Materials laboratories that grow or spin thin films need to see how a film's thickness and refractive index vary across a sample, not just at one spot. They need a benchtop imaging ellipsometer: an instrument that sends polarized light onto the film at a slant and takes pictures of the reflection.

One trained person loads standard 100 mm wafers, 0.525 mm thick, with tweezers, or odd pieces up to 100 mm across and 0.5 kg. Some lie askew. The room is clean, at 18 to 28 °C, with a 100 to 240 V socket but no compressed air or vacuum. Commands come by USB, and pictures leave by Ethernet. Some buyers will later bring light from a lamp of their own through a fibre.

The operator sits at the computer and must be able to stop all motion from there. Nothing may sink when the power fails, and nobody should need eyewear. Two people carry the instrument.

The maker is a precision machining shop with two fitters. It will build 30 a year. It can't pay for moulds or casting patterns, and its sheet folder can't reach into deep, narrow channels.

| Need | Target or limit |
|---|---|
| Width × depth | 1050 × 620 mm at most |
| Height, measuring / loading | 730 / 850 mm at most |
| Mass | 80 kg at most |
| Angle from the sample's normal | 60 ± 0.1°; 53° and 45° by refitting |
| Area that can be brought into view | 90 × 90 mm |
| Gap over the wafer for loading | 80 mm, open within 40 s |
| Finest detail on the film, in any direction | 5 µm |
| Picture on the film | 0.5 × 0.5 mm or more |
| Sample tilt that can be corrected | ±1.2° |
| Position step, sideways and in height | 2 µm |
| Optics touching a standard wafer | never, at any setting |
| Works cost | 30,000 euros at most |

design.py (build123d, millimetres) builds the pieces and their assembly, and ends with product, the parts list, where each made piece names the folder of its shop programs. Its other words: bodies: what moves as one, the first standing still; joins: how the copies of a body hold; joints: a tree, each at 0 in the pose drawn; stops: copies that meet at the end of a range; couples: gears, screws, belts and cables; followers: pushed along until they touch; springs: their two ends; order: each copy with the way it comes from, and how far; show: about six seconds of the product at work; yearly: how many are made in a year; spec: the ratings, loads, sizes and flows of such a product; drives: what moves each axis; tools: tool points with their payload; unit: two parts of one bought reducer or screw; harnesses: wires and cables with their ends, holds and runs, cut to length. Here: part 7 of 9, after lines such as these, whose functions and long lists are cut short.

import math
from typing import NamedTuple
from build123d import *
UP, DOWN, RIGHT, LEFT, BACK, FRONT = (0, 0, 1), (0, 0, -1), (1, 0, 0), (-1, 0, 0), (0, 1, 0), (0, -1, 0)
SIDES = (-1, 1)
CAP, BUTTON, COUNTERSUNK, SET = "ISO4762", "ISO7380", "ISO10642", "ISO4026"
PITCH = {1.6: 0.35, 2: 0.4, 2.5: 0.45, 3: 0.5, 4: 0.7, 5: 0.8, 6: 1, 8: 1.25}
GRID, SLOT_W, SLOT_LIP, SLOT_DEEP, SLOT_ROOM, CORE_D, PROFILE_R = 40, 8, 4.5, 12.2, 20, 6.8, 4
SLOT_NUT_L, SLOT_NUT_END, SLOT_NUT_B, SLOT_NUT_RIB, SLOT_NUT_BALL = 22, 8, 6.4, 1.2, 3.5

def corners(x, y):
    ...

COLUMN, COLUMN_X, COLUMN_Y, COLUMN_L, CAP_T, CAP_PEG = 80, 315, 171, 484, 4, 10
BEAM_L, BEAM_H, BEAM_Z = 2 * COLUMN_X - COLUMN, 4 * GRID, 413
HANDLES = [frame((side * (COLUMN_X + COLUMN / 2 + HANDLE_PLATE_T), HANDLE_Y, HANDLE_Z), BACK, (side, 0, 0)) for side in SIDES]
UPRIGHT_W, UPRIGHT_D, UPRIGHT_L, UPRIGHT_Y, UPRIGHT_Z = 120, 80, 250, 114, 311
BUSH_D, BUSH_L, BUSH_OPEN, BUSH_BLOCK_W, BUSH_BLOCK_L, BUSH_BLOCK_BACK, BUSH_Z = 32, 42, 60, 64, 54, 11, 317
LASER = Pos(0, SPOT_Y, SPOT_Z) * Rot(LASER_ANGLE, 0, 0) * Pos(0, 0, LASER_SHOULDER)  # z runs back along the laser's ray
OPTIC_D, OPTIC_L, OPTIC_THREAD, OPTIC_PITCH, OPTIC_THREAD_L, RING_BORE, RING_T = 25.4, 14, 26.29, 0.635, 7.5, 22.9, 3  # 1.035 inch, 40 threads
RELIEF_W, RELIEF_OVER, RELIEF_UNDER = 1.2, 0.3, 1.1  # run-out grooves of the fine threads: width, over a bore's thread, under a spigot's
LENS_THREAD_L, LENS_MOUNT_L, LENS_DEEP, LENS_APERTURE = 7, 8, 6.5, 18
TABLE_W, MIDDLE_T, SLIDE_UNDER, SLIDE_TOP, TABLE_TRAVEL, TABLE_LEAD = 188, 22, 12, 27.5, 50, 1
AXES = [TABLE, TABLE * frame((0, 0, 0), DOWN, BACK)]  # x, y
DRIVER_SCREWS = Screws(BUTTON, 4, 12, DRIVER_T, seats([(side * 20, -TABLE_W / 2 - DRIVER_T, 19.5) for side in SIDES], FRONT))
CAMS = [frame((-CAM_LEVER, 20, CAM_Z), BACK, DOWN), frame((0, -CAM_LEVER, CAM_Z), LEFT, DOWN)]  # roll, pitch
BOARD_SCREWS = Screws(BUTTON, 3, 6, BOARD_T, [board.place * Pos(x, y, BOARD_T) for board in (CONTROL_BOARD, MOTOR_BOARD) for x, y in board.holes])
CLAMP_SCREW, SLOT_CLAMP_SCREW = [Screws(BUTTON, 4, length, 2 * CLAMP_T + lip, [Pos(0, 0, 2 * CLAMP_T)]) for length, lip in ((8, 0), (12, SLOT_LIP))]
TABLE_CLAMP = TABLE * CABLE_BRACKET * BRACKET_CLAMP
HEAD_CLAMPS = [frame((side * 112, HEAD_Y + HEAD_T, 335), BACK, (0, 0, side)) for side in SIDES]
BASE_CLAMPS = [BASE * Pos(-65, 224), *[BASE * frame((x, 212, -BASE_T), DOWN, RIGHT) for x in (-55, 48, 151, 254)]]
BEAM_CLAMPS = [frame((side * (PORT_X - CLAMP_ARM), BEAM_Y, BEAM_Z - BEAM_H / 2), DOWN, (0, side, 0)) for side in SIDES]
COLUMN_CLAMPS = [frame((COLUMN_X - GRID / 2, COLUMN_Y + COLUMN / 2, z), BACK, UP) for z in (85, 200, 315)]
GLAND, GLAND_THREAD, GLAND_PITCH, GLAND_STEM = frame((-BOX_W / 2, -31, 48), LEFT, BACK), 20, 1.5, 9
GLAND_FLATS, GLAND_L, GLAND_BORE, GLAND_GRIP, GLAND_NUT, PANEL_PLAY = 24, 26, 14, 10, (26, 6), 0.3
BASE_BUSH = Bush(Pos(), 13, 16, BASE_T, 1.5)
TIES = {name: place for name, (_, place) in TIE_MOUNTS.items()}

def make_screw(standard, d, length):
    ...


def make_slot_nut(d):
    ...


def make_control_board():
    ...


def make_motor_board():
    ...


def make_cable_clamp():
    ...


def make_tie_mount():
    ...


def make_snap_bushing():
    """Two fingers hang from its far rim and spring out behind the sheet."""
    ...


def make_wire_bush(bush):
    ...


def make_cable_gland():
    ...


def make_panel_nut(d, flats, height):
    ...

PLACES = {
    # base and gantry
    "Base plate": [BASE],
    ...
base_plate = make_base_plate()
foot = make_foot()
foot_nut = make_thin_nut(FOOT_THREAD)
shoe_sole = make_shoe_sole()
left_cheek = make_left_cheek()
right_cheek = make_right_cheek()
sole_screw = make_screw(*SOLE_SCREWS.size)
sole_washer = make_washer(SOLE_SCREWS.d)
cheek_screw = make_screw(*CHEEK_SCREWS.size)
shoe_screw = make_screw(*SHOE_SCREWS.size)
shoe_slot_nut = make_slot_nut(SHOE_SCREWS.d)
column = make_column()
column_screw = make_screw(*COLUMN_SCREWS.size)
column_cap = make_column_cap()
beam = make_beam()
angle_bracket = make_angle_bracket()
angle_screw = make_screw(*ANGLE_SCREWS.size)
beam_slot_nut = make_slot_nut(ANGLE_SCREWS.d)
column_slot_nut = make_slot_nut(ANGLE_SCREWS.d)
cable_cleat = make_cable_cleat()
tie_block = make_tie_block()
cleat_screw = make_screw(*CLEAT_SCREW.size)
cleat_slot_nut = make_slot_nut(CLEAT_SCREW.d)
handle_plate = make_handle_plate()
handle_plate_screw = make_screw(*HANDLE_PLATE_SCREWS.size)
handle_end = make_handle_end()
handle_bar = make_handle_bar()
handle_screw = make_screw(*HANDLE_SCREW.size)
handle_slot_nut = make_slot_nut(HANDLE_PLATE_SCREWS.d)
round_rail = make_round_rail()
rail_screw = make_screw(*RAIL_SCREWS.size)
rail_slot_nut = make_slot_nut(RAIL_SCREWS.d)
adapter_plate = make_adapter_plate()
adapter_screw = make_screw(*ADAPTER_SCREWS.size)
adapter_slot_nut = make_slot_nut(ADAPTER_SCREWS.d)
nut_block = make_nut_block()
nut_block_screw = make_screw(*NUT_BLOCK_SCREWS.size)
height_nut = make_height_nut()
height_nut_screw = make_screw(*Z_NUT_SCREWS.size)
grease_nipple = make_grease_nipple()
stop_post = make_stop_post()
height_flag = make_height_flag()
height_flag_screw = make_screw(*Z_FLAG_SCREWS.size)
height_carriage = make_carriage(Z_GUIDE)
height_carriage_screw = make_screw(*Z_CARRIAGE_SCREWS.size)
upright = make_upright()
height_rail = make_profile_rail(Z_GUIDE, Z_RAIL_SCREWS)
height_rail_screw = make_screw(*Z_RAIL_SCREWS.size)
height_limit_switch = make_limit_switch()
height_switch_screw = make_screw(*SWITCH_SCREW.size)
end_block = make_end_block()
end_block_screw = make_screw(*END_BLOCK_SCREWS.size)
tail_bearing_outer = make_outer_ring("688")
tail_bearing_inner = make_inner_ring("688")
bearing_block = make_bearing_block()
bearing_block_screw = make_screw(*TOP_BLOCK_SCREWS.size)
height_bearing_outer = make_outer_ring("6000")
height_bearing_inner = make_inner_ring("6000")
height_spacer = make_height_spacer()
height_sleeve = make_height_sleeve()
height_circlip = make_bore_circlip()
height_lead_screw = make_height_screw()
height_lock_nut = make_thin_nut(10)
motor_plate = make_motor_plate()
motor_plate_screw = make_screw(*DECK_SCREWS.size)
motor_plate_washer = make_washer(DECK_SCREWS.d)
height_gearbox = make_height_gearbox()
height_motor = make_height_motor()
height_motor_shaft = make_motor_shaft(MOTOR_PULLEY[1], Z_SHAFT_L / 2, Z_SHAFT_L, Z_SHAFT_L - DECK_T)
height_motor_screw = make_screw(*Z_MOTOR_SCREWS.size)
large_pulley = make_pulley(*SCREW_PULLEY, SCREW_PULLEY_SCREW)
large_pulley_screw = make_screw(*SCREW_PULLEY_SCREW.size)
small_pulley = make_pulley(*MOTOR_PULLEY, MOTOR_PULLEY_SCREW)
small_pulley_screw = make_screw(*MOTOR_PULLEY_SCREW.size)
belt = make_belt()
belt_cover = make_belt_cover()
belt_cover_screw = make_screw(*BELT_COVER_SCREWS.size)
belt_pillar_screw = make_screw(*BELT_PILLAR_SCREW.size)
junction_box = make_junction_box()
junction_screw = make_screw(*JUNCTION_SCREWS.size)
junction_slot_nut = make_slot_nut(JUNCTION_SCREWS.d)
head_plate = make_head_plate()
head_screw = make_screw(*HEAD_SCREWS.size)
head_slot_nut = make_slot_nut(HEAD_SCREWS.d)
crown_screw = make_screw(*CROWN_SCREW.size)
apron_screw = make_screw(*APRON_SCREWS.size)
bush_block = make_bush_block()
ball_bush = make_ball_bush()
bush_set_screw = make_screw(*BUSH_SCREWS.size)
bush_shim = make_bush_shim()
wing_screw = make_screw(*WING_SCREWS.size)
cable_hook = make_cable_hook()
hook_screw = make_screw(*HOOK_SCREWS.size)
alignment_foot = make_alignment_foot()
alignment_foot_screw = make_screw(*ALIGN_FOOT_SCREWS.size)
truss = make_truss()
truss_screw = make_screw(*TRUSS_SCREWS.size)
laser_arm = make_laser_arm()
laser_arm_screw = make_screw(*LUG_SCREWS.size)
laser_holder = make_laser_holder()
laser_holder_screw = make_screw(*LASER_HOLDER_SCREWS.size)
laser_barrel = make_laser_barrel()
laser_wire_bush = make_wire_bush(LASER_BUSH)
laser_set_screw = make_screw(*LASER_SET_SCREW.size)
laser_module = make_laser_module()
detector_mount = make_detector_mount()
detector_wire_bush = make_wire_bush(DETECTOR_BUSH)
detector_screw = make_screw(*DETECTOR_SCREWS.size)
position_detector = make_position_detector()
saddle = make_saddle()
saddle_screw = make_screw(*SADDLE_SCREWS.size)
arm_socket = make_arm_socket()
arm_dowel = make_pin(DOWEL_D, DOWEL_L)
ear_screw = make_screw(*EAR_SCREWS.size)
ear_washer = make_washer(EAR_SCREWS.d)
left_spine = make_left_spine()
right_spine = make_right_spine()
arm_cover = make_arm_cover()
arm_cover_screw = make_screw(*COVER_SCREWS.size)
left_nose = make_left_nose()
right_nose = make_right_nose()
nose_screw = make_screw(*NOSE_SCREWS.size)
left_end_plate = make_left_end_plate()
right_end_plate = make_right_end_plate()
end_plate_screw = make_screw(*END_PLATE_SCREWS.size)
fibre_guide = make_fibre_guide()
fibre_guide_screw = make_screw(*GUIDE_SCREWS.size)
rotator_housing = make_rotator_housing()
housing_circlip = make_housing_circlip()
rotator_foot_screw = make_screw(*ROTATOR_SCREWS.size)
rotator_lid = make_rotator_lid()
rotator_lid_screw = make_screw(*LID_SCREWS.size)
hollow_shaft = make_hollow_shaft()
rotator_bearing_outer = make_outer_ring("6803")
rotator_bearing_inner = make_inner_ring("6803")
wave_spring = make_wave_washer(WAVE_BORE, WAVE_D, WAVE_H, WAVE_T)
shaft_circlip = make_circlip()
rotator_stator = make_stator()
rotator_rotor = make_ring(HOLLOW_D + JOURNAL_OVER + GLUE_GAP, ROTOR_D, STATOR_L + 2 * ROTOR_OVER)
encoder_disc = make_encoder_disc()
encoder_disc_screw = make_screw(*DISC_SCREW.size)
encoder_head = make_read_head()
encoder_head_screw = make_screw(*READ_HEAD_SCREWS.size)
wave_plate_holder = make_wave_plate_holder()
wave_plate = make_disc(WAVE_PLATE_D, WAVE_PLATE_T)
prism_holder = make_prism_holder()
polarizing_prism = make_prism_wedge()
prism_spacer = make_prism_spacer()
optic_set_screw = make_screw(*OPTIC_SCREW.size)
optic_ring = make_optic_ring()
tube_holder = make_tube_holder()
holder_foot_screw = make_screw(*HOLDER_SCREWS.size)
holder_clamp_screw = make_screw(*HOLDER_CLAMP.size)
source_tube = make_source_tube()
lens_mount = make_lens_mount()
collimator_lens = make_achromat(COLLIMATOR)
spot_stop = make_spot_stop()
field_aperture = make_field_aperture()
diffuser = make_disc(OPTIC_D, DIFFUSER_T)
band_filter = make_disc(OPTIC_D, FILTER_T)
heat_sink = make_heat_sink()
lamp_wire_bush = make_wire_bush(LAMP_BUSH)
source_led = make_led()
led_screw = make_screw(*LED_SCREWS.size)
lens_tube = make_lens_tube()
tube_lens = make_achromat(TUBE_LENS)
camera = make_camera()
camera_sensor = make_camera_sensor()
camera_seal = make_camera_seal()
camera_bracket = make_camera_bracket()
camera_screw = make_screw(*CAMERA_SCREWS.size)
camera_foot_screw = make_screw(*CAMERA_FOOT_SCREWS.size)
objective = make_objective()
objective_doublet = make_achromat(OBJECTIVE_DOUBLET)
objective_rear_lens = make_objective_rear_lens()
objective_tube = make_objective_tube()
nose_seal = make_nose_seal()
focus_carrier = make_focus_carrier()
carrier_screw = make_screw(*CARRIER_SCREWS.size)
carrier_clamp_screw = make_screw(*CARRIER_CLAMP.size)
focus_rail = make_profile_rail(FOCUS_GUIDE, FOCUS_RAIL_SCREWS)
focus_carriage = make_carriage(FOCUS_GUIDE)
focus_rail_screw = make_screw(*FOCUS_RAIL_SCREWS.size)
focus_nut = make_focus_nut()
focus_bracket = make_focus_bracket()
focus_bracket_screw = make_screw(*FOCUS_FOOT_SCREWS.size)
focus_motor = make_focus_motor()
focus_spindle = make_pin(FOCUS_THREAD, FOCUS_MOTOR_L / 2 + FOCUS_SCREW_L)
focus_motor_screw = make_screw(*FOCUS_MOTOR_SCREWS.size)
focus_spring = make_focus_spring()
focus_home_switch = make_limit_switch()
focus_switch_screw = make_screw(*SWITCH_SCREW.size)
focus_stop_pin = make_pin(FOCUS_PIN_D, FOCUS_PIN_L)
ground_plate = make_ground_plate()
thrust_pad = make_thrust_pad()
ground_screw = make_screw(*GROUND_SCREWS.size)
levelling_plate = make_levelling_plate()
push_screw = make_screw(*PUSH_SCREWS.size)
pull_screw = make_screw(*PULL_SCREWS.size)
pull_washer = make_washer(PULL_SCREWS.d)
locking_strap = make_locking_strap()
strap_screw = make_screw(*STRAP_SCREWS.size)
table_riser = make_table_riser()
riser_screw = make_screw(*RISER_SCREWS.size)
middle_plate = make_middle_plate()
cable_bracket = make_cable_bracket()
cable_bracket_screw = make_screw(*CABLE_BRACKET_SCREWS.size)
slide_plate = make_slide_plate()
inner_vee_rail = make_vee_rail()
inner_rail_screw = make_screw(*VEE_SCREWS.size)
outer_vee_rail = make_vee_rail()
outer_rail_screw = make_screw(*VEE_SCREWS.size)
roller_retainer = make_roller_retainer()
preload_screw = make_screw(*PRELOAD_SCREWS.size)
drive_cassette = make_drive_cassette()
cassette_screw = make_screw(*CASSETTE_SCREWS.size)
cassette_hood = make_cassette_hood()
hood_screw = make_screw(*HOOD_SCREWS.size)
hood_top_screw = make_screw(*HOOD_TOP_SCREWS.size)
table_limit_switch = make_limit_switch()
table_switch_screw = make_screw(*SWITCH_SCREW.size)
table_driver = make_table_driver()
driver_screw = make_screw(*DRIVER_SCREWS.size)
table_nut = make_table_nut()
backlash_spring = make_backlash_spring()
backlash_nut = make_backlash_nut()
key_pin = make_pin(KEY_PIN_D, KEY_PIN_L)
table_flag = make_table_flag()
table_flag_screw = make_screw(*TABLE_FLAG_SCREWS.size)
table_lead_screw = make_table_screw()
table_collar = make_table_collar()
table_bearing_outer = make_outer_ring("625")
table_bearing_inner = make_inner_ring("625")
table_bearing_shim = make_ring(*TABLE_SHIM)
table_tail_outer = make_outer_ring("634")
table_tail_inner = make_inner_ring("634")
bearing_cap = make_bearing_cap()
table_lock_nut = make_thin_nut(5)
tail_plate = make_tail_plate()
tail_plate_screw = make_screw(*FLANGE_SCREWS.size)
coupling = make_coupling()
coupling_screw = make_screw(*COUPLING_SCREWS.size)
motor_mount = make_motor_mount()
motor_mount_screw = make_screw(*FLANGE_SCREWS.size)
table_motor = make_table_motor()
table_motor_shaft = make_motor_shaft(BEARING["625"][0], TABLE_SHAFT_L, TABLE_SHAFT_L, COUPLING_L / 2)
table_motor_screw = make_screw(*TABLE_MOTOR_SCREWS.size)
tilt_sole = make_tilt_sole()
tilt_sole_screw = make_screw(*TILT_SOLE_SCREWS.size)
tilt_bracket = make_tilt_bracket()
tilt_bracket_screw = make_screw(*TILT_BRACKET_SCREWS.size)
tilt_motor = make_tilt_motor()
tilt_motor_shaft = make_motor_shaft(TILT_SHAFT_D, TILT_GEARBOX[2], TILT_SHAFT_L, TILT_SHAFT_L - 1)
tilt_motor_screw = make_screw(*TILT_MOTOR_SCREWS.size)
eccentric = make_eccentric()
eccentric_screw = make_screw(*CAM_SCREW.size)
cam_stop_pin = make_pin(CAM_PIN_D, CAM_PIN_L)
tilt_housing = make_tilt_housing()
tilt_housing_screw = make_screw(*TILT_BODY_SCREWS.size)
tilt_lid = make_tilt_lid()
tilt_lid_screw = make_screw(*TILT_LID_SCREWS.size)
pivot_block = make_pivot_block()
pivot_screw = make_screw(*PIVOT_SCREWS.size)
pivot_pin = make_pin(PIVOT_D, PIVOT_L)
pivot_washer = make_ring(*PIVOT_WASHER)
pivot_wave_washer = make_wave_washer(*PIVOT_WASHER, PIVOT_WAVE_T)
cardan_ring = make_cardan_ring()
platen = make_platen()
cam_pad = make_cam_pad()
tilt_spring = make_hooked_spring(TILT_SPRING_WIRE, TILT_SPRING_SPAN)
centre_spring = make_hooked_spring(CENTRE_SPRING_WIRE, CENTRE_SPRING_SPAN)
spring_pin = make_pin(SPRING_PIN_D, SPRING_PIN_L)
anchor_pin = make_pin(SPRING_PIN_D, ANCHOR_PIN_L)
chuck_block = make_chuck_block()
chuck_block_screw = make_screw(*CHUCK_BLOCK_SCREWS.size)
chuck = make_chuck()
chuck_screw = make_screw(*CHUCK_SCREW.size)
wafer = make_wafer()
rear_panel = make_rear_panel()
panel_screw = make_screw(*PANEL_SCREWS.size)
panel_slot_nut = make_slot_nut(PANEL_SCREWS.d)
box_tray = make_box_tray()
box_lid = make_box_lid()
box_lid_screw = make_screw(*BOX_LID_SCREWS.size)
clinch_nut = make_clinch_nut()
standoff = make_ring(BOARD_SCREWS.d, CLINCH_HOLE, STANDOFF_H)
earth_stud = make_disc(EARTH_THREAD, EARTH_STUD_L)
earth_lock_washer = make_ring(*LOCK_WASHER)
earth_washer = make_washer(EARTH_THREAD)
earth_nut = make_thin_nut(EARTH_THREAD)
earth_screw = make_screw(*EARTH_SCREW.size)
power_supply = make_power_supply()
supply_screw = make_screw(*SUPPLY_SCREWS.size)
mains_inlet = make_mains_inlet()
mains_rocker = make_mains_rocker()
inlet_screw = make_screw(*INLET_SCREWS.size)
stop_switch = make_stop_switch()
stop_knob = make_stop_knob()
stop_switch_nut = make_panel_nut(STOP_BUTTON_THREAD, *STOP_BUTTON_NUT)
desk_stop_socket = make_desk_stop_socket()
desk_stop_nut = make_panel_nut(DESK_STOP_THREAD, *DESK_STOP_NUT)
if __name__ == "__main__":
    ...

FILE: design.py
    control_board = make_control_board()
    motor_board = make_motor_board()
    board_screw = make_screw(*BOARD_SCREWS.size)
    snap_bushing = make_snap_bushing()
    cable_gland = make_cable_gland()
    gland_nut = make_panel_nut(GLAND_THREAD, *GLAND_NUT)
    base_cable_bush = make_wire_bush(BASE_BUSH)
    cable_clamp = make_cable_clamp()
    cable_clamp_screw = make_screw(*CLAMP_SCREW.size)
    slot_clamp_screw = make_screw(*SLOT_CLAMP_SCREW.size)
    beam_clamp_nut = make_slot_nut(SLOT_CLAMP_SCREW.d)
    column_clamp_nut = make_slot_nut(SLOT_CLAMP_SCREW.d)
    tie_mount = make_tie_mount()
    assembly = Compound(children=[
        *[place * base_plate for place in PLACES["Base plate"]],  # Base plate
        *[place * foot for place in PLACES["Foot"]],  # Foot
        *[place * foot_nut for place in PLACES["Foot nut"]],  # Foot nut
        *[place * shoe_sole for place in PLACES["Shoe sole"]],  # Shoe sole
        *[place * left_cheek for place in PLACES["Left cheek"]],  # Left cheek
        *[place * right_cheek for place in PLACES["Right cheek"]],  # Right cheek
        *[place * sole_screw for place in PLACES["Sole screw"]],  # Sole screw
        *[place * sole_washer for place in PLACES["Sole washer"]],  # Sole washer
        *[place * cheek_screw for place in PLACES["Cheek screw"]],  # Cheek screw
        *[place * shoe_screw for place in PLACES["Shoe screw"]],  # Shoe screw
        *[place * shoe_slot_nut for place in PLACES["Shoe slot nut"]],  # Shoe slot nut
        *[place * column for place in PLACES["Column"]],  # Column
        *[place * column_screw for place in PLACES["Column screw"]],  # Column screw
        *[place * column_cap for place in PLACES["Column cap"]],  # Column cap
        *[place * beam for place in PLACES["Beam"]],  # Beam
        *[place * angle_bracket for place in PLACES["Angle bracket"]],  # Angle bracket
        *[place * angle_screw for place in PLACES["Angle screw"]],  # Angle screw
        *[place * beam_slot_nut for place in PLACES["Beam slot nut"]],  # Beam slot nut
        *[place * column_slot_nut for place in PLACES["Column slot nut"]],  # Column slot nut
        *[place * cable_cleat for place in PLACES["Cable cleat"]],  # Cable cleat
        *[place * tie_block for place in PLACES["Tie block"]],  # Tie block
        *[place * cleat_screw for place in PLACES["Cleat screw"]],  # Cleat screw
        *[place * cleat_slot_nut for place in PLACES["Cleat slot nut"]],  # Cleat slot nut
        *[place * handle_plate for place in PLACES["Handle plate"]],  # Handle plate
        *[place * handle_plate_screw for place in PLACES["Handle plate screw"]],  # Handle plate screw
        *[place * handle_end for place in PLACES["Handle end"]],  # Handle end
        *[place * handle_bar for place in PLACES["Handle bar"]],  # Handle bar

        *[place * handle_screw for place in PLACES["Handle screw"]],  # Handle screw
        *[place * handle_slot_nut for place in PLACES["Handle slot nut"]],  # Handle slot nut
        *[place * round_rail for place in PLACES["Round rail"]],  # Round rail
        *[place * rail_screw for place in PLACES["Rail screw"]],  # Rail screw
        *[place * rail_slot_nut for place in PLACES["Rail slot nut"]],  # Rail slot nut
        *[place * adapter_plate for place in PLACES["Adapter plate"]],  # Adapter plate
        *[place * adapter_screw for place in PLACES["Adapter screw"]],  # Adapter screw
        *[place * adapter_slot_nut for place in PLACES["Adapter slot nut"]],  # Adapter slot nut
        *[place * nut_block for place in PLACES["Nut block"]],  # Nut block
        *[place * nut_block_screw for place in PLACES["Nut block screw"]],  # Nut block screw
        *[place * height_nut for place in PLACES["Height nut"]],  # Height nut
        *[place * height_nut_screw for place in PLACES["Height nut screw"]],  # Height nut screw
        *[place * grease_nipple for place in PLACES["Grease nipple"]],  # Grease nipple
        *[place * stop_post for place in PLACES["Stop post"]],  # Stop post
        *[place * height_flag for place in PLACES["Height flag"]],  # Height flag
        *[place * height_flag_screw for place in PLACES["Height flag screw"]],  # Height flag screw
        *[place * height_carriage for place in PLACES["Height carriage"]],  # Height carriage
        *[place * height_carriage_screw for place in PLACES["Height carriage screw"]],  # Height carriage screw
        *[place * upright for place in PLACES["Upright"]],  # Upright
        *[place * height_rail for place in PLACES["Height rail"]],  # Height rail
        *[place * height_rail_screw for place in PLACES["Height rail screw"]],  # Height rail screw
        *[place * height_limit_switch for place in PLACES["Height limit switch"]],  # Height limit switch
        *[place * height_switch_screw for place in PLACES["Height switch screw"]],  # Height switch screw
        *[place * end_block for place in PLACES["End block"]],  # End block
        *[place * end_block_screw for place in PLACES["End block screw"]],  # End block screw
        *[place * tail_bearing_outer for place in PLACES["Tail bearing outer"]],  # Tail bearing outer
        *[place * tail_bearing_inner for place in PLACES["Tail bearing inner"]],  # Tail bearing inner
        *[place * bearing_block for place in PLACES["Bearing block"]],  # Bearing block
        *[place * bearing_block_screw for place in PLACES["Bearing block screw"]],  # Bearing block screw
        *[place * height_bearing_outer for place in PLACES["Height bearing outer"]],  # Height bearing outer
        *[place * height_bearing_inner for place in PLACES["Height bearing inner"]],  # Height bearing inner
        *[place * height_spacer for place in PLACES["Height spacer"]],  # Height spacer
        *[place * height_sleeve for place in PLACES["Height sleeve"]],  # Height sleeve
        *[place * height_circlip for place in PLACES["Height circlip"]],  # Height circlip
        *[place * height_lead_screw for place in PLACES["Height lead screw"]],  # Height lead screw
        *[place * height_lock_nut for place in PLACES["Height lock nut"]],  # Height lock nut
        *[place * motor_plate for place in PLACES["Motor plate"]],  # Motor plate
        *[place * motor_plate_screw for place in PLACES["Motor plate screw"]],  # Motor plate screw
        *[place * motor_plate_washer for place in PLACES["Motor plate washer"]],  # Motor plate washer
        *[place * height_gearbox for place in PLACES["Height gearbox"]],  # Height gearbox
        *[place * height_motor for place in PLACES["Height motor"]],  # Height motor
        *[place * height_motor_shaft for place in PLACES["Height motor shaft"]],  # Height motor shaft
        *[place * height_motor_screw for place in PLACES["Height motor screw"]],  # Height motor screw
        *[place * large_pulley for place in PLACES["Large pulley"]],  # Large pulley
        *[place * large_pulley_screw for place in PLACES["Large pulley screw"]],  # Large pulley screw
        *[place * small_pulley for place in PLACES["Small pulley"]],  # Small pulley
        *[place * small_pulley_screw for place in PLACES["Small pulley screw"]],  # Small pulley screw
        *[place * belt for place in PLACES["Belt"]],  # Belt
        *[place * belt_cover for place in PLACES["Belt cover"]],  # Belt cover
        *[place * belt_cover_screw for place in PLACES["Belt cover screw"]],  # Belt cover screw
        *[place * belt_pillar_screw for place in PLACES["Belt pillar screw"]],  # Belt pillar screw
        *[place * junction_box for place in PLACES["Junction box"]],  # Junction box
        *[place * junction_screw for place in PLACES["Junction screw"]],  # Junction screw
        *[place * junction_slot_nut for place in PLACES["Junction slot nut"]],  # Junction slot nut
        *[place * head_plate for place in PLACES["Head plate"]],  # Head plate
        *[place * head_screw for place in PLACES["Head screw"]],  # Head screw
        *[place * head_slot_nut for place in PLACES["Head slot nut"]],  # Head slot nut
        *[place * crown_screw for place in PLACES["Crown screw"]],  # Crown screw
        *[place * apron_screw for place in PLACES["Apron screw"]],  # Apron screw
        *[place * bush_block for place in PLACES["Bush block"]],  # Bush block
        *[place * ball_bush for place in PLACES["Ball bush"]],  # Ball bush
        *[place * bush_set_screw for place in PLACES["Bush set screw"]],  # Bush set screw
        *[place * bush_shim for place in PLACES["Bush shim"]],  # Bush shim
        *[place * wing_screw for place in PLACES["Wing screw"]],  # Wing screw
        *[place * cable_hook for place in PLACES["Cable hook"]],  # Cable hook
        *[place * hook_screw for place in PLACES["Hook screw"]],  # Hook screw
        *[place * alignment_foot for place in PLACES["Alignment foot"]],  # Alignment foot
        *[place * alignment_foot_screw for place in PLACES["Alignment foot screw"]],  # Alignment foot screw
        *[place * truss for place in PLACES["Truss"]],  # Truss
        *[place * truss_screw for place in PLACES["Truss screw"]],  # Truss screw
        *[place * laser_arm for place in PLACES["Laser arm"]],  # Laser arm
        *[place * laser_arm_screw for place in PLACES["Laser arm screw"]],  # Laser arm screw
        *[place * laser_holder for place in PLACES["Laser holder"]],  # Laser holder
        *[place * laser_holder_screw for place in PLACES["Laser holder screw"]],  # Laser holder screw
        *[place * laser_barrel for place in PLACES["Laser barrel"]],  # Laser barrel
        *[place * laser_wire_bush for place in PLACES["Laser wire bush"]],  # Laser wire bush
        *[place * laser_set_screw for place in PLACES["Laser set screw"]],  # Laser set screw
        *[place * laser_module for place in PLACES["Laser module"]],  # Laser module
        *[place * detector_mount for place in PLACES["Detector mount"]],  # Detector mount
        *[place * detector_wire_bush for place in PLACES["Detector wire bush"]],  # Detector wire bush
        *[place * detector_screw for place in PLACES["Detector screw"]],  # Detector screw
        *[place * position_detector for place in PLACES["Position detector"]],  # Position detector
        *[place * saddle for place in PLACES["Saddle"]],  # Saddle
        *[place * saddle_screw for place in PLACES["Saddle screw"]],  # Saddle screw
        *[place * arm_socket for place in PLACES["Arm socket"]],  # Arm socket
        *[place * arm_dowel for place in PLACES["Arm dowel"]],  # Arm dowel
        *[place * ear_screw for place in PLACES["Ear screw"]],  # Ear screw
        *[place * ear_washer for place in PLACES["Ear washer"]],  # Ear washer
        *[place * left_spine for place in PLACES["Left spine"]],  # Left spine
        *[place * right_spine for place in PLACES["Right spine"]],  # Right spine
        *[place * arm_cover for place in PLACES["Arm cover"]],  # Arm cover
        *[place * arm_cover_screw for place in PLACES["Arm cover screw"]],  # Arm cover screw
        *[place * left_nose for place in PLACES["Left nose"]],  # Left nose
        *[place * right_nose for place in PLACES["Right nose"]],  # Right nose
        *[place * nose_screw for place in PLACES["Nose screw"]],  # Nose screw
        *[place * left_end_plate for place in PLACES["Left end plate"]],  # Left end plate
        *[place * right_end_plate for place in PLACES["Right end plate"]],  # Right end plate
        *[place * end_plate_screw for place in PLACES["End plate screw"]],  # End plate screw
        *[place * fibre_guide for place in PLACES["Fibre guide"]],  # Fibre guide
        *[place * fibre_guide_screw for place in PLACES["Fibre guide screw"]],  # Fibre guide screw
        *[place * rotator_housing for place in PLACES["Rotator housing"]],  # Rotator housing
        *[place * housing_circlip for place in PLACES["Housing circlip"]],  # Housing circlip
        *[place * rotator_foot_screw for place in PLACES["Rotator foot screw"]],  # Rotator foot screw
        *[place * rotator_lid for place in PLACES["Rotator lid"]],  # Rotator lid
        *[place * rotator_lid_screw for place in PLACES["Rotator lid screw"]],  # Rotator lid screw
        *[place * hollow_shaft for place in PLACES["Hollow shaft"]],  # Hollow shaft
        *[place * rotator_bearing_outer for place in PLACES["Rotator bearing outer"]],  # Rotator bearing outer
        *[place * rotator_bearing_inner for place in PLACES["Rotator bearing inner"]],  # Rotator bearing inner
        *[place * wave_spring for place in PLACES["Wave spring"]],  # Wave spring
        *[place * shaft_circlip for place in PLACES["Shaft circlip"]],  # Shaft circlip
        *[place * rotator_stator for place in PLACES["Rotator stator"]],  # Rotator stator
        *[place * rotator_rotor for place in PLACES["Rotator rotor"]],  # Rotator rotor
        *[place * encoder_disc for place in PLACES["Encoder disc"]],  # Encoder disc
        *[place * encoder_disc_screw for place in PLACES["Encoder disc screw"]],  # Encoder disc screw
        *[place * encoder_head for place in PLACES["Encoder head"]],  # Encoder head
        *[place * encoder_head_screw for place in PLACES["Encoder head screw"]],  # Encoder head screw
        *[place * wave_plate_holder for place in PLACES["Wave plate holder"]],  # Wave plate holder
        *[place * wave_plate for place in PLACES["Wave plate"]],  # Wave plate
        *[place * prism_holder for place in PLACES["Prism holder"]],  # Prism holder
        *[place * polarizing_prism for place in PLACES["Polarizing prism"]],  # Polarizing prism
        *[place * prism_spacer for place in PLACES["Prism spacer"]],  # Prism spacer
        *[place * optic_set_screw for place in PLACES["Optic set screw"]],  # Optic set screw
        *[place * optic_ring for place in PLACES["Optic ring"]],  # Optic ring
        *[place * tube_holder for place in PLACES["Tube holder"]],  # Tube holder
        *[place * holder_foot_screw for place in PLACES["Holder foot screw"]],  # Holder foot screw
        *[place * holder_clamp_screw for place in PLACES["Holder clamp screw"]],  # Holder clamp screw
        *[place * source_tube for place in PLACES["Source tube"]],  # Source tube
        *[place * lens_mount for place in PLACES["Lens mount"]],  # Lens mount
        *[place * collimator_lens for place in PLACES["Collimator lens"]],  # Collimator lens
        *[place * spot_stop for place in PLACES["Spot stop"]],  # Spot stop
        *[place * field_aperture for place in PLACES["Field aperture"]],  # Field aperture
        *[place * diffuser for place in PLACES["Diffuser"]],  # Diffuser
        *[place * band_filter for place in PLACES["Band filter"]],  # Band filter
        *[place * heat_sink for place in PLACES["Heat sink"]],  # Heat sink
        *[place * lamp_wire_bush for place in PLACES["Lamp wire bush"]],  # Lamp wire bush
        *[place * source_led for place in PLACES["Source LED"]],  # Source LED
        *[place * led_screw for place in PLACES["LED screw"]],  # LED screw
        *[place * lens_tube for place in PLACES["Lens tube"]],  # Lens tube
        *[place * tube_lens for place in PLACES["Tube lens"]],  # Tube lens
        *[place * camera for place in PLACES["Camera"]],  # Camera
        *[place * camera_sensor for place in PLACES["Camera sensor"]],  # Camera sensor
        *[place * camera_seal for place in PLACES["Camera seal"]],  # Camera seal
        *[place * camera_bracket for place in PLACES["Camera bracket"]],  # Camera bracket
        *[place * camera_screw for place in PLACES["Camera screw"]],  # Camera screw
        *[place * camera_foot_screw for place in PLACES["Camera foot screw"]],  # Camera foot screw
        *[place * objective for place in PLACES["Objective"]],  # Objective
        *[place * objective_doublet for place in PLACES["Objective doublet"]],  # Objective doublet
        *[place * objective_rear_lens for place in PLACES["Objective rear lens"]],  # Objective rear lens
        *[place * objective_tube for place in PLACES["Objective tube"]],  # Objective tube
        *[place * nose_seal for place in PLACES["Nose seal"]],  # Nose seal
        *[place * focus_carrier for place in PLACES["Focus carrier"]],  # Focus carrier
        *[place * carrier_screw for place in PLACES["Carrier screw"]],  # Carrier screw
        *[place * carrier_clamp_screw for place in PLACES["Carrier clamp screw"]],  # Carrier clamp screw
        *[place * focus_rail for place in PLACES["Focus rail"]],  # Focus rail
        *[place * focus_carriage for place in PLACES["Focus carriage"]],  # Focus carriage
        *[place * focus_rail_screw for place in PLACES["Focus rail screw"]],  # Focus rail screw
        *[place * focus_nut for place in PLACES["Focus nut"]],  # Focus nut
        *[place * focus_bracket for place in PLACES["Focus bracket"]],  # Focus bracket
        *[place * focus_bracket_screw for place in PLACES["Focus bracket screw"]],  # Focus bracket screw
        *[place * focus_motor for place in PLACES["Focus motor"]],  # Focus motor
        *[place * focus_spindle for place in PLACES["Focus spindle"]],  # Focus spindle
        *[place * focus_motor_screw for place in PLACES["Focus motor screw"]],  # Focus motor screw
        *[place * focus_spring for place in PLACES["Focus spring"]],  # Focus spring
        *[place * focus_home_switch for place in PLACES["Focus home switch"]],  # Focus home switch
        *[place * focus_switch_screw for place in PLACES["Focus switch screw"]],  # Focus switch screw
        *[place * focus_stop_pin for place in PLACES["Focus stop pin"]],  # Focus stop pin
        *[place * ground_plate for place in PLACES["Ground plate"]],  # Ground plate
        *[place * thrust_pad for place in PLACES["Thrust pad"]],  # Thrust pad
        *[place * ground_screw for place in PLACES["Ground screw"]],  # Ground screw
        *[place * levelling_plate for place in PLACES["Levelling plate"]],  # Levelling plate
        *[place * push_screw for place in PLACES["Push screw"]],  # Push screw
        *[place * pull_screw for place in PLACES["Pull screw"]],  # Pull screw
        *[place * pull_washer for place in PLACES["Pull washer"]],  # Pull washer
        *[place * locking_strap for place in PLACES["Locking strap"]],  # Locking strap
        *[place * strap_screw for place in PLACES["Strap screw"]],  # Strap screw
        *[place * table_riser for place in PLACES["Table riser"]],  # Table riser
        *[place * riser_screw for place in PLACES["Riser screw"]],  # Riser screw
        *[place * middle_plate for place in PLACES["Middle plate"]],  # Middle plate
        *[place * cable_bracket for place in PLACES["Cable bracket"]],  # Cable bracket
        *[place * cable_bracket_screw for place in PLACES["Cable bracket screw"]],  # Cable bracket screw
        *[place * slide_plate for place in PLACES["Slide plate"]],  # Slide plate
        *[place * inner_vee_rail for place in PLACES["Inner vee rail"]],  # Inner vee rail
        *[place * inner_rail_screw for place in PLACES["Inner rail screw"]],  # Inner rail screw
        *[place * outer_vee_rail for place in PLACES["Outer vee rail"]],  # Outer vee rail
        *[place * outer_rail_screw for place in PLACES["Outer rail screw"]],  # Outer rail screw
        *[place * roller_retainer for place in PLACES["Roller retainer"]],  # Roller retainer
        *[place * preload_screw for place in PLACES["Preload screw"]],  # Preload screw
        *[place * drive_cassette for place in PLACES["Drive cassette"]],  # Drive cassette
        *[place * cassette_screw for place in PLACES["Cassette screw"]],  # Cassette screw
        *[place * cassette_hood for place in PLACES["Cassette hood"]],  # Cassette hood
        *[place * hood_screw for place in PLACES["Hood screw"]],  # Hood screw
        *[place * hood_top_screw for place in PLACES["Hood top screw"]],  # Hood top screw
        *[place * table_limit_switch for place in PLACES["Table limit switch"]],  # Table limit switch
        *[place * table_switch_screw for place in PLACES["Table switch screw"]],  # Table switch screw
        *[place * table_driver for place in PLACES["Table driver"]],  # Table driver
        *[place * driver_screw for place in PLACES["Driver screw"]],  # Driver screw
        *[place * table_nut for place in PLACES["Table nut"]],  # Table nut
        *[place * backlash_spring for place in PLACES["Backlash spring"]],  # Backlash spring
        *[place * backlash_nut for place in PLACES["Backlash nut"]],  # Backlash nut
        *[place * key_pin for place in PLACES["Key pin"]],  # Key pin
        *[place * table_flag for place in PLACES["Table flag"]],  # Table flag
        *[place * table_flag_screw for place in PLACES["Table flag screw"]],  # Table flag screw
        *[place * table_lead_screw for place in PLACES["Table lead screw"]],  # Table lead screw
        *[place * table_collar for place in PLACES["Table collar"]],  # Table collar
        *[place * table_bearing_outer for place in PLACES["Table bearing outer"]],  # Table bearing outer
        *[place * table_bearing_inner for place in PLACES["Table bearing inner"]],  # Table bearing inner
        *[place * table_bearing_shim for place in PLACES["Table bearing shim"]],  # Table bearing shim
        *[place * table_tail_outer for place in PLACES["Table tail outer"]],  # Table tail outer
        *[place * table_tail_inner for place in PLACES["Table tail inner"]],  # Table tail inner
        *[place * bearing_cap for place in PLACES["Bearing cap"]],  # Bearing cap
        *[place * table_lock_nut for place in PLACES["Table lock nut"]],  # Table lock nut
        *[place * tail_plate for place in PLACES["Tail plate"]],  # Tail plate
        *[place * tail_plate_screw for place in PLACES["Tail plate screw"]],  # Tail plate screw
        *[place * coupling for place in PLACES["Coupling"]],  # Coupling
        *[place * coupling_screw for place in PLACES["Coupling screw"]],  # Coupling screw
        *[place * motor_mount for place in PLACES["Motor mount"]],  # Motor mount
        *[place * motor_mount_screw for place in PLACES["Motor mount screw"]],  # Motor mount screw
        *[place * table_motor for place in PLACES["Table motor"]],  # Table motor
        *[place * table_motor_shaft for place in PLACES["Table motor shaft"]],  # Table motor shaft
        *[place * table_motor_screw for place in PLACES["Table motor screw"]],  # Table motor screw
        *[place * tilt_sole for place in PLACES["Tilt sole"]],  # Tilt sole
        *[place * tilt_sole_screw for place in PLACES["Tilt sole screw"]],  # Tilt sole screw
        *[place * tilt_bracket for place in PLACES["Tilt bracket"]],  # Tilt bracket
        *[place * tilt_bracket_screw for place in PLACES["Tilt bracket screw"]],  # Tilt bracket screw
        *[place * tilt_motor for place in PLACES["Tilt motor"]],  # Tilt motor
        *[place * tilt_motor_shaft for place in PLACES["Tilt motor shaft"]],  # Tilt motor shaft
        *[place * tilt_motor_screw for place in PLACES["Tilt motor screw"]],  # Tilt motor screw
        *[place * eccentric for place in PLACES["Eccentric"]],  # Eccentric
        *[place * eccentric_screw for place in PLACES["Eccentric screw"]],  # Eccentric screw
        *[place * cam_stop_pin for place in PLACES["Cam stop pin"]],  # Cam stop pin
        *[place * tilt_housing for place in PLACES["Tilt housing"]],  # Tilt housing
        *[place * tilt_housing_screw for place in PLACES["Tilt housing screw"]],  # Tilt housing screw
        *[place * tilt_lid for place in PLACES["Tilt lid"]],  # Tilt lid
        *[place * tilt_lid_screw for place in PLACES["Tilt lid screw"]],  # Tilt lid screw
        *[place * pivot_block for place in PLACES["Pivot block"]],  # Pivot block
        *[place * pivot_screw for place in PLACES["Pivot screw"]],  # Pivot screw
        *[place * pivot_pin for place in PLACES["Pivot pin"]],  # Pivot pin
        *[place * pivot_washer for place in PLACES["Pivot washer"]],  # Pivot washer
        *[place * pivot_wave_washer for place in PLACES["Pivot wave washer"]],  # Pivot wave washer
        *[place * cardan_ring for place in PLACES["Cardan ring"]],  # Cardan ring
        *[place * platen for place in PLACES["Platen"]],  # Platen
        *[place * cam_pad for place in PLACES["Cam pad"]],  # Cam pad
        *[place * tilt_spring for place in PLACES["Tilt spring"]],  # Tilt spring
        *[place * centre_spring for place in PLACES["Centre spring"]],  # Centre spring
        *[place * spring_pin for place in PLACES["Spring pin"]],  # Spring pin
        *[place * anchor_pin for place in PLACES["Anchor pin"]],  # Anchor pin
        *[place * chuck_block for place in PLACES["Chuck block"]],  # Chuck block
        *[place * chuck_block_screw for place in PLACES["Chuck block screw"]],  # Chuck block screw
        *[place * chuck for place in PLACES["Chuck"]],  # Chuck
        *[place * chuck_screw for place in PLACES["Chuck screw"]],  # Chuck screw
        *[place * wafer for place in PLACES["Wafer"]],  # Wafer
        *[place * rear_panel for place in PLACES["Rear panel"]],  # Rear panel
        *[place * panel_screw for place in PLACES["Panel screw"]],  # Panel screw
        *[place * panel_slot_nut for place in PLACES["Panel slot nut"]],  # Panel slot nut
        *[place * box_tray for place in PLACES["Box tray"]],  # Box tray
        *[place * box_lid for place in PLACES["Box lid"]],  # Box lid
        *[place * box_lid_screw for place in PLACES["Box lid screw"]],  # Box lid screw
        *[place * clinch_nut for place in PLACES["Clinch nut"]],  # Clinch nut
        *[place * standoff for place in PLACES["Standoff"]],  # Standoff
        *[place * earth_stud for place in PLACES["Earth stud"]],  # Earth stud
        *[place * earth_lock_washer for place in PLACES["Earth lock washer"]],  # Earth lock washer
        *[place * earth_washer for place in PLACES["Earth washer"]],  # Earth washer
        *[place * earth_nut for place in PLACES["Earth nut"]],  # Earth nut
        *[place * earth_screw for place in PLACES["Earth screw"]],  # Earth screw
        *[place * power_supply for place in PLACES["Power supply"]],  # Power supply
        *[place * supply_screw for place in PLACES["Supply screw"]],  # Supply screw
        *[place * mains_inlet for place in PLACES["Mains inlet"]],  # Mains inlet
        *[place * mains_rocker for place in PLACES["Mains rocker"]],  # Mains rocker
        *[place * inlet_screw for place in PLACES["Inlet screw"]],  # Inlet screw
        *[place * stop_switch for place in PLACES["Stop switch"]],  # Stop switch
        *[place * stop_knob for place in PLACES["Stop knob"]],  # Stop knob
        *[place * stop_switch_nut for place in PLACES["Stop switch nut"]],  # Stop switch nut
        *[place * desk_stop_socket for place in PLACES["Desk stop socket"]],  # Desk stop socket
        *[place * desk_stop_nut for place in PLACES["Desk stop nut"]],  # Desk stop nut
        *[place * control_board for place in PLACES["Control board"]],  # Control board
        *[place * motor_board for place in PLACES["Motor board"]],  # Motor board
        *[place * board_screw for place in PLACES["Board screw"]],  # Board screw
        *[place * snap_bushing for place in PLACES["Snap bushing"]],  # Snap bushing
        *[place * cable_gland for place in PLACES["Cable gland"]],  # Cable gland
        *[place * gland_nut for place in PLACES["Gland nut"]],  # Gland nut
        *[place * base_cable_bush for place in PLACES["Base cable bush"]],  # Base cable bush
        *[place * cable_clamp for place in PLACES["Cable clamp"]],  # Cable clamp
        *[place * cable_clamp_screw for place in PLACES["Cable clamp screw"]],  # Cable clamp screw
        *[place * slot_clamp_screw for place in PLACES["Slot clamp screw"]],  # Slot clamp screw
        *[place * beam_clamp_nut for place in PLACES["Beam clamp nut"]],  # Beam clamp nut
        *[place * column_clamp_nut for place in PLACES["Column clamp nut"]],  # Column clamp nut
        *[place * tie_mount for place in PLACES["Tie mount"]],  # Tie mount
    ])


# ---- The product
MACHINED, EXTRUDED, SHEET = "aluminium 6061-T6", "aluminium 6063-T6", "aluminium 5052-H32"
BRONZE, STAINLESS = "phosphor bronze", "stainless steel 303"
BLACK, SILVER, PEARL, BLACK_NYLON = "black anodised", "aluminium", "#dcdcdc paint", "black plastic"
HANDLE_UNIT = "tubular carrying handle, 192 centres, bar 20, 1000 N"
Z_GUIDE_UNIT = "miniature profile rail 15 x 230 with two carriages"
Z_MOTOR_UNIT = "planetary gear motor 32, 24 V 20 W, 200 rpm, 0.8 N m, encoder 512 lines"
WAY_UNIT = "crossed-roller way set 4 x 160 with anti-creep rack"
TAIL_BEARING_UNIT = "deep groove ball bearing 634-2Z, 4 x 16 x 5"
TABLE_MOTOR_UNIT = "DC servo motor 29 x 92 with gear head and encoder 512 lines, 24 V 9 W, 650 rpm, 0.09 N m"
TILT_MOTOR_UNIT = "micro gear motor 12 x 10 x 32 with encoder, 6 V 1 W, 60 rpm, 0.045 N m"
TORQUE_MOTOR_UNIT = "frameless torque motor 40 x 8, bore 17, 24 V 5 W, 0.1 N m"
OBJECTIVE_UNIT = "strain-free objective f 20, NA 0.21, working distance 24, thread 20.32 x 0.706"
PRISM_UNIT = "Glan-Taylor calcite polarizing prism 12 x 12 x 11, ready joined, air gap sealed at the edges"
CAMERA_UNIT = "monochrome CCD camera 40 x 40 x 46, C-mount, 1/3 inch, 1296 x 966 on 4.9 x 3.6, Ethernet, with a lead for 24 V and trigger, 2.4 W"
FOCUS_GUIDE_UNIT = "miniature profile rail 9 x 40 with one carriage"
FOCUS_MOTOR_UNIT = "stepper motor 20 x 28 with lead screw M4 x 0.5, 0.5 A 3 W, 0.014 N m"
INLET_UNIT = "IEC appliance inlet with switch and fuse, C14, 10 A, screwed"
STOP_UNIT = "emergency stop switch for a 22 mm hole, mushroom 32, latching, one break contact 24 V 6 A, tabs 4.8"
TABLE_AXES, ROTATOR_AXES, TILT_AXES = ("x", "y"), ("compensator", "polarizer", "analyzer"), ("roll", "pitch")


def point(place, x=0, y=0, z=0):
    return [round(v, 4) for v in (place * Pos(x, y, z)).position]


def way(place, direction=UP):
    """One of a place's own directions in the product's frame."""
    return [round(v, 6) for v in (place * Pos(*direction)).position - place.position]


def thread(male, d, start, end, pitch=None, at=Pos()):
    return {"male": male, "d": d, "pitch": pitch or PITCH[d], "from": point(at, z=start), "to": point(at, z=end)}


def tapped(screws):
    start = screws.sunk if screws.standard == SET else -screws.grip
    return [thread(False, screws.d, start, -screws.length - 0.5, at=seat) for seat in screws.seats]


def carriage_threads(guide):
    return [thread(False, 3, guide.top, guide.top - guide.deep, at=Pos(x, y)) for x, y in corners(*guide.holes)]


def made(folder, material=MACHINED, finish=BLACK, *threads):
    return {"folder": folder, "material": material, "finish": finish, **({"threads": list(threads)} if threads else {})}


def bought(name, material, finish, grams, *threads, **more):
    return {"bought": name, "material": material, "finish": finish, "grams": grams, **({"threads": list(threads)} if threads else {}), **more}


def screw(screws, finish="stainless steel"):
    return {"bought": f"{screws.standard} M{screws.d}x{screws.length}", "finish": finish}


def washer(screws):
    return {"bought": f"ISO7089 M{screws.d}", "finish": "stainless steel"}


def slot_nut(screws):
    return bought(f"T-slot nut for profile, slot 8, M{screws.d}, drop-in with ball, steel", "mild steel", "zinc steel", 13, thread(False, screws.d, SLOT_NUT_RIB, -SLOT_NUT_B))


def wire_bush(bush, grams):
    return bought(f"nylon insulating bush {bush.hole} x {bush.bore} x {bush.length}" + ", flanged" * bool(bush.flange), "PA6", BLACK_NYLON, grams)


LIMIT_SWITCH = bought("inductive proximity switch 8 x 8 x 19, 1.5 mm, PNP, 24 V", "PBT-GF30", "black plastic", 4)
BORE_CIRCLIP = bought("bore circlip DIN 472 26 x 1.2, groove 27.2 x 1.3", "spring steel", "blackened steel", 1.6, flexible=True)
LENS_RING_THREAD = thread(False, OPTIC_THREAD, 0, LENS_THREAD_L - RELIEF_W, OPTIC_PITCH)


def copies(*names, share=(0, 1)):
    """The copies of these pieces; share (k, n) takes the k-th of n like modules."""
    k, n = share
    return [f"{name}-{i + 1}" for name in names for count in [len(PLACES[name]) // n] for i in range(k * count, (k + 1) * count)]


MOUNTED_OPTICS = {  # each holder with the glass that is cemented into it
    "compensator": copies("Wave plate holder", "Wave plate"),
    **{name: copies("Prism holder", "Polarizing prism", "Prism spacer", share=(k, 2)) for k, name in enumerate(ROTATOR_AXES[1:])},
    "collimator": ["Lens mount-1", "Collimator lens-1"],
    "tube lens": ["Lens mount-2", "Tube lens-1"],
}


def module(k, n):
    """copies() for the k-th of n like modules."""
    return lambda *names: copies(*names, share=(k, n))


def ties(*names):
    return [f"Tie mount-{list(TIES).index(name) + 1}" for name in names]


def clamps(*places):
    """The cable clamps at these places, then the screws of those that go into tapped holes."""
    numbers = [PLACES["Cable clamp"].index(place) + 1 for place in places]
    return [f"{name}-{n}" for name in ("Cable clamp", "Cable clamp screw") for n in numbers if n <= len(PLACES[name])]


def put(what, direction=UP, travel=60):
    return [{"put": what, "from": list(direction), "travel": travel}]


def fit(what, travel=40, direction=UP):
    """Steps that bring each copy in along one of its own directions, a piece and a direction at a time."""
    steps = {}
    for copy in what:
        name, number = copy.rsplit("-", 1)
        steps.setdefault((name, *way(PLACES[name][int(number) - 1], direction)), []).append(copy)
    return [step for (_, *along), together in steps.items() for step in put(together, along, travel)]


def group(name, first, *steps):
    return [{"group": name, "steps": [{"put": first}, *[step for some in steps for step in some]]}]


def gantry_steps():
    steps = group("beam", ["Beam-1"], put(copies("Cleat slot nut", "Adapter slot nut", "Panel slot nut", "Beam clamp nut", "Beam slot nut"), RIGHT, BEAM_L + GRID),
                  put(copies("Cable cleat", "Tie block")), fit(copies("Cleat screw")))
    for k in range(2):
        own = module(k, 2)
        steps += group(f"handle {k + 1}", own("Handle bar", "Handle end"))
        steps += group(f"column {k + 1}", own("Column"), put(own("Shoe slot nut", "Rail slot nut", "Handle slot nut", "Column slot nut") + k * copies("Column clamp nut"), UP, COLUMN_L), put(own("Shoe sole"), DOWN),
                       fit(own("Column screw")), put(own("Left cheek"), LEFT), put(own("Right cheek"), RIGHT), fit(own("Cheek screw", "Shoe screw", "Column cap"), 70),
                       put(own("Handle plate"), way(HANDLES[k], RIGHT)), fit(own("Handle plate screw"), 70),
                       put([f"@handle {k + 1}"], way(HANDLES[k], RIGHT)), put(own("Round rail"), FRONT), fit(own("Handle screw", "Rail screw"), 70))
        steps += put([f"@column {k + 1}"])
    steps += fit(copies("Sole washer", "Sole screw")) + put(["@beam"], BACK) + put(copies("Angle bracket"), FRONT) + fit(copies("Angle screw"))
    return steps + fit(copies("Base cable bush"), 20, DOWN) + fit(clamps(*BASE_CLAMPS, *BEAM_CLAMPS, *COLUMN_CLAMPS) + copies("Slot clamp screw"))

def table_steps():
    steps = []
    for k, axis in enumerate(AXES):
        own = module(k, 2)
        tail, (inner, outer) = own("Table tail outer", "Table tail inner"), [own("Table bearing outer", "Table bearing inner")[n::2] for n in range(2)]
        name, ahead, out = TABLE_AXES[k], way(axis, RIGHT), way(axis, FRONT)
        steps += fit(own("Inner vee rail", "Inner rail screw"))
        steps += group(f"{name} slide", own("Slide plate"), fit(own("Outer vee rail", "Outer rail screw", "Preload screw")))
        steps += put(own("Roller retainer"), ahead, TABLE_W) + put([f"@{name} slide"], ahead, TABLE_W + 10)
        steps += group(f"{name} spindle", own("Table driver"), fit(own("Table nut")), fit(own("Backlash spring", "Key pin", "Backlash nut"), 30, DOWN),
                       fit(own("Table flag", "Table flag screw")), put(own("Table lead screw"), ahead, 120), fit(own("Table collar")))
        steps += group(f"{name} cassette", own("Drive cassette"), fit(own("Table limit switch", "Table switch screw") + ties(f"{name} floor")), put(inner, ahead), fit(own("Table bearing shim")), put(outer, ahead))
        steps += put([f"@{name} cassette"], out) + fit(own("Cassette screw"), 16)
        steps += [{"put": [f"@{name} spindle"], "path": [way(axis, (-33, 0, 0)), way(axis, (0, 0, 40))]}]
        steps += [{"put": own("Driver screw"), "path": [way(axis, (0, -DRIVER_SCREWS.length - 0.1, 0)), way(axis, (0, 0, 30))]}]
        steps += fit(own("Table lock nut", "Bearing cap", "Coupling"), 30) + fit(own("Coupling screw")[:1])
        steps += group(f"{name} tail", own("Tail plate"), put(tail, ahead)) + put([f"@{name} tail"], way(axis, LEFT)) + fit(own("Tail plate screw"))
        steps += group(f"{name} motor", own("Table motor", "Table motor shaft"), fit(own("Motor mount"), 60, DOWN), fit(own("Table motor screw"), 50))
        steps += put([f"@{name} motor"], ahead)
        steps += [{"put": own("Motor mount screw")[n::2], "path": [way(axis, (14, 0, 0)), way(axis, (0, 0, 30 * side))]} for n, side in enumerate(SIDES)]
        steps += fit(own("Coupling screw")[1:], 20)
    steps += put(["Cable bracket-1"], BACK) + fit(copies("Cable bracket screw") + clamps(TABLE_CLAMP) + ties("middle 1", "middle 2", "middle 3", "middle back"))
    return (put(["Ground plate-1"]) + fit(copies("Thrust pad", "Ground screw")) + group("levelling plate", ["Levelling plate-1"], fit(copies("Push screw")))
            + group("cross table", ["Middle plate-1"], steps, put(["Table riser-1"], DOWN), put(["@levelling plate"], DOWN), fit(copies("Riser screw")))
            + put(["@cross table"]) + fit(copies("Pull washer", "Pull screw", "Locking strap", "Strap screw"), 90))


def tilt_steps():
    steps = put(["Tilt sole-1"]) + fit(copies("Tilt sole screw") + ties("tilt sole"))
    for k, name in enumerate(TILT_AXES):
        own = module(k, 2)
        steps += put(own("Tilt bracket")) + fit(own("Tilt bracket screw")) + put(own("Tilt motor", "Tilt motor shaft"), way(CAMS[k], DOWN), 15)
        steps += fit(own("Tilt motor screw"), 8) + group(f"{name} cam", own("Eccentric"), fit(own("Eccentric screw", "Cam stop pin"))) + put([f"@{name} cam"], way(CAMS[k]), 10)
    steps += fit(copies("Cassette hood"), 60, FRONT) + fit(copies("Hood screw")) + fit(copies("Hood top screw"), 8)
    blocks, screws, pins = [[copies(name, share=(k, 2)) for k in range(2)] for name in ("Pivot block", "Pivot screw", "Pivot pin")]
    steps += group("platen", ["Platen-1"], put(["Cam pad-1"], DOWN), fit(["Spring pin-1"], 30, DOWN))
    steps += group("cardan", ["Cardan ring-1"], fit(copies("Pivot washer", "Pivot wave washer"), 20, DOWN), fit(blocks[0] + blocks[1], 20, BACK), fit(pins[0] + pins[1], 20, DOWN),
                   put(["Tilt housing-1"], DOWN), fit(screws[0]), put(["@platen"]), fit(screws[1]),
                   group("centre spring", ["Centre spring-1"], fit(["Anchor pin-3"], 20)), put(["@centre spring"]), put(["Tilt spring-1"], DOWN), put(copies("Anchor pin")[:2], DOWN))
    steps += put(["@cardan"]) + fit(copies("Tilt housing screw"), 50)
    return steps + put(["Tilt lid-1"], FRONT) + fit(copies("Tilt lid screw", "Chuck block", "Chuck block screw", "Chuck", "Chuck screw"))


def height_steps():
    lower, upper = [[f"Height bearing {ring}-{n}" for ring in ("outer", "inner")] for n in (1, 2)]
    steps = group("nut block", ["Nut block-1"], fit(copies("Height nut", "Height nut screw", "Grease nipple", "Stop post")), put(copies("Height carriage"), FRONT), fit(copies("Height carriage screw"), 60),
                  put(["Height flag-1"], FRONT), put(["Adapter plate-1"], BACK), fit(copies("Height flag screw", "Nut block screw")))
    steps += group("end block", ["End block-1"], put(copies("Tail bearing outer", "Tail bearing inner")), fit(ties("end block"), 50))
    steps += group("bearing block", ["Bearing block-1"], put(upper, DOWN), put(["Height spacer-1", "Height sleeve-1"], DOWN), put(lower, DOWN), put(["Height circlip-1"], DOWN))
    steps += group("height drive", ["Motor plate-1"], put(copies("Height gearbox", "Height motor", "Height motor shaft"), DOWN), fit(copies("Height motor screw", "Small pulley", "Small pulley screw")))
    steps += group("upright", ["Upright-1"], fit(copies("Height rail", "Height rail screw", "Height limit switch", "Height switch screw"), 80),
                   put(copies("Head slot nut", "Junction slot nut"), UP, UPRIGHT_L), fit(ties("upright 1", "upright 2", "upright 3")), put(ties("channel 1", "channel 2"), BACK))
    steps += put(["@nut block"], FRONT) + fit(copies("Adapter screw")) + put(["@upright"], UP, UPRIGHT_L) + put(["Height lead screw-1"], UP, UPRIGHT_L + 20)
    steps += put(["@bearing block"], UP, 90) + fit(copies("Bearing block screw", "Height lock nut"), 70) + put(["@end block"], DOWN, 20) + fit(copies("End block screw"), 70)
    steps += put(["@height drive"], UP, 130) + fit(copies("Motor plate washer", "Motor plate screw", "Large pulley", "Large pulley screw"), 25) + [{"put": ["Belt-1"], "in_place": "wound"}]
    return steps + fit(copies("Belt cover", "Belt cover screw", "Belt pillar screw"), 50)


def head_steps():
    steps = []
    for k in range(2):
        steps += group(f"bush {k + 1}", copies("Bush block", share=(k, 2)), fit(copies("Ball bush", "Bush set screw", share=(k, 2)), 60)) + put([f"@bush {k + 1}"], UP, 170)
    steps += group("head plate", ["Head plate-1"], put(["Cable hook-1"], BACK), fit(copies("Hook screw") + clamps(*HEAD_CLAMPS) + ties("left plate", "right plate"))) + put(["@head plate"], FRONT)
    steps += fit(copies("Head screw", "Crown screw", "Apron screw")) + fit(copies("Bush shim"), BUSH_BLOCK_W + 6, RIGHT)
    steps += fit(copies("Wing screw", "Detector mount", "Detector screw", "Detector wire bush", "Position detector"))
    steps += group("laser", ["Laser barrel-1"], fit(["Laser wire bush-1"]), fit(["Laser module-1"], 50, DOWN), put(["Laser holder-1"], way(LASER, DOWN)), fit(copies("Laser set screw")))
    steps += group("alignment unit", ["Truss-1"], put(["Alignment foot-1"], BACK), fit(copies("Truss screw", "Laser arm", "Laser arm screw")), put(["@laser"], DOWN), fit(copies("Laser holder screw")))
    return steps + put(["@alignment unit"], FRONT) + fit(copies("Alignment foot screw"))
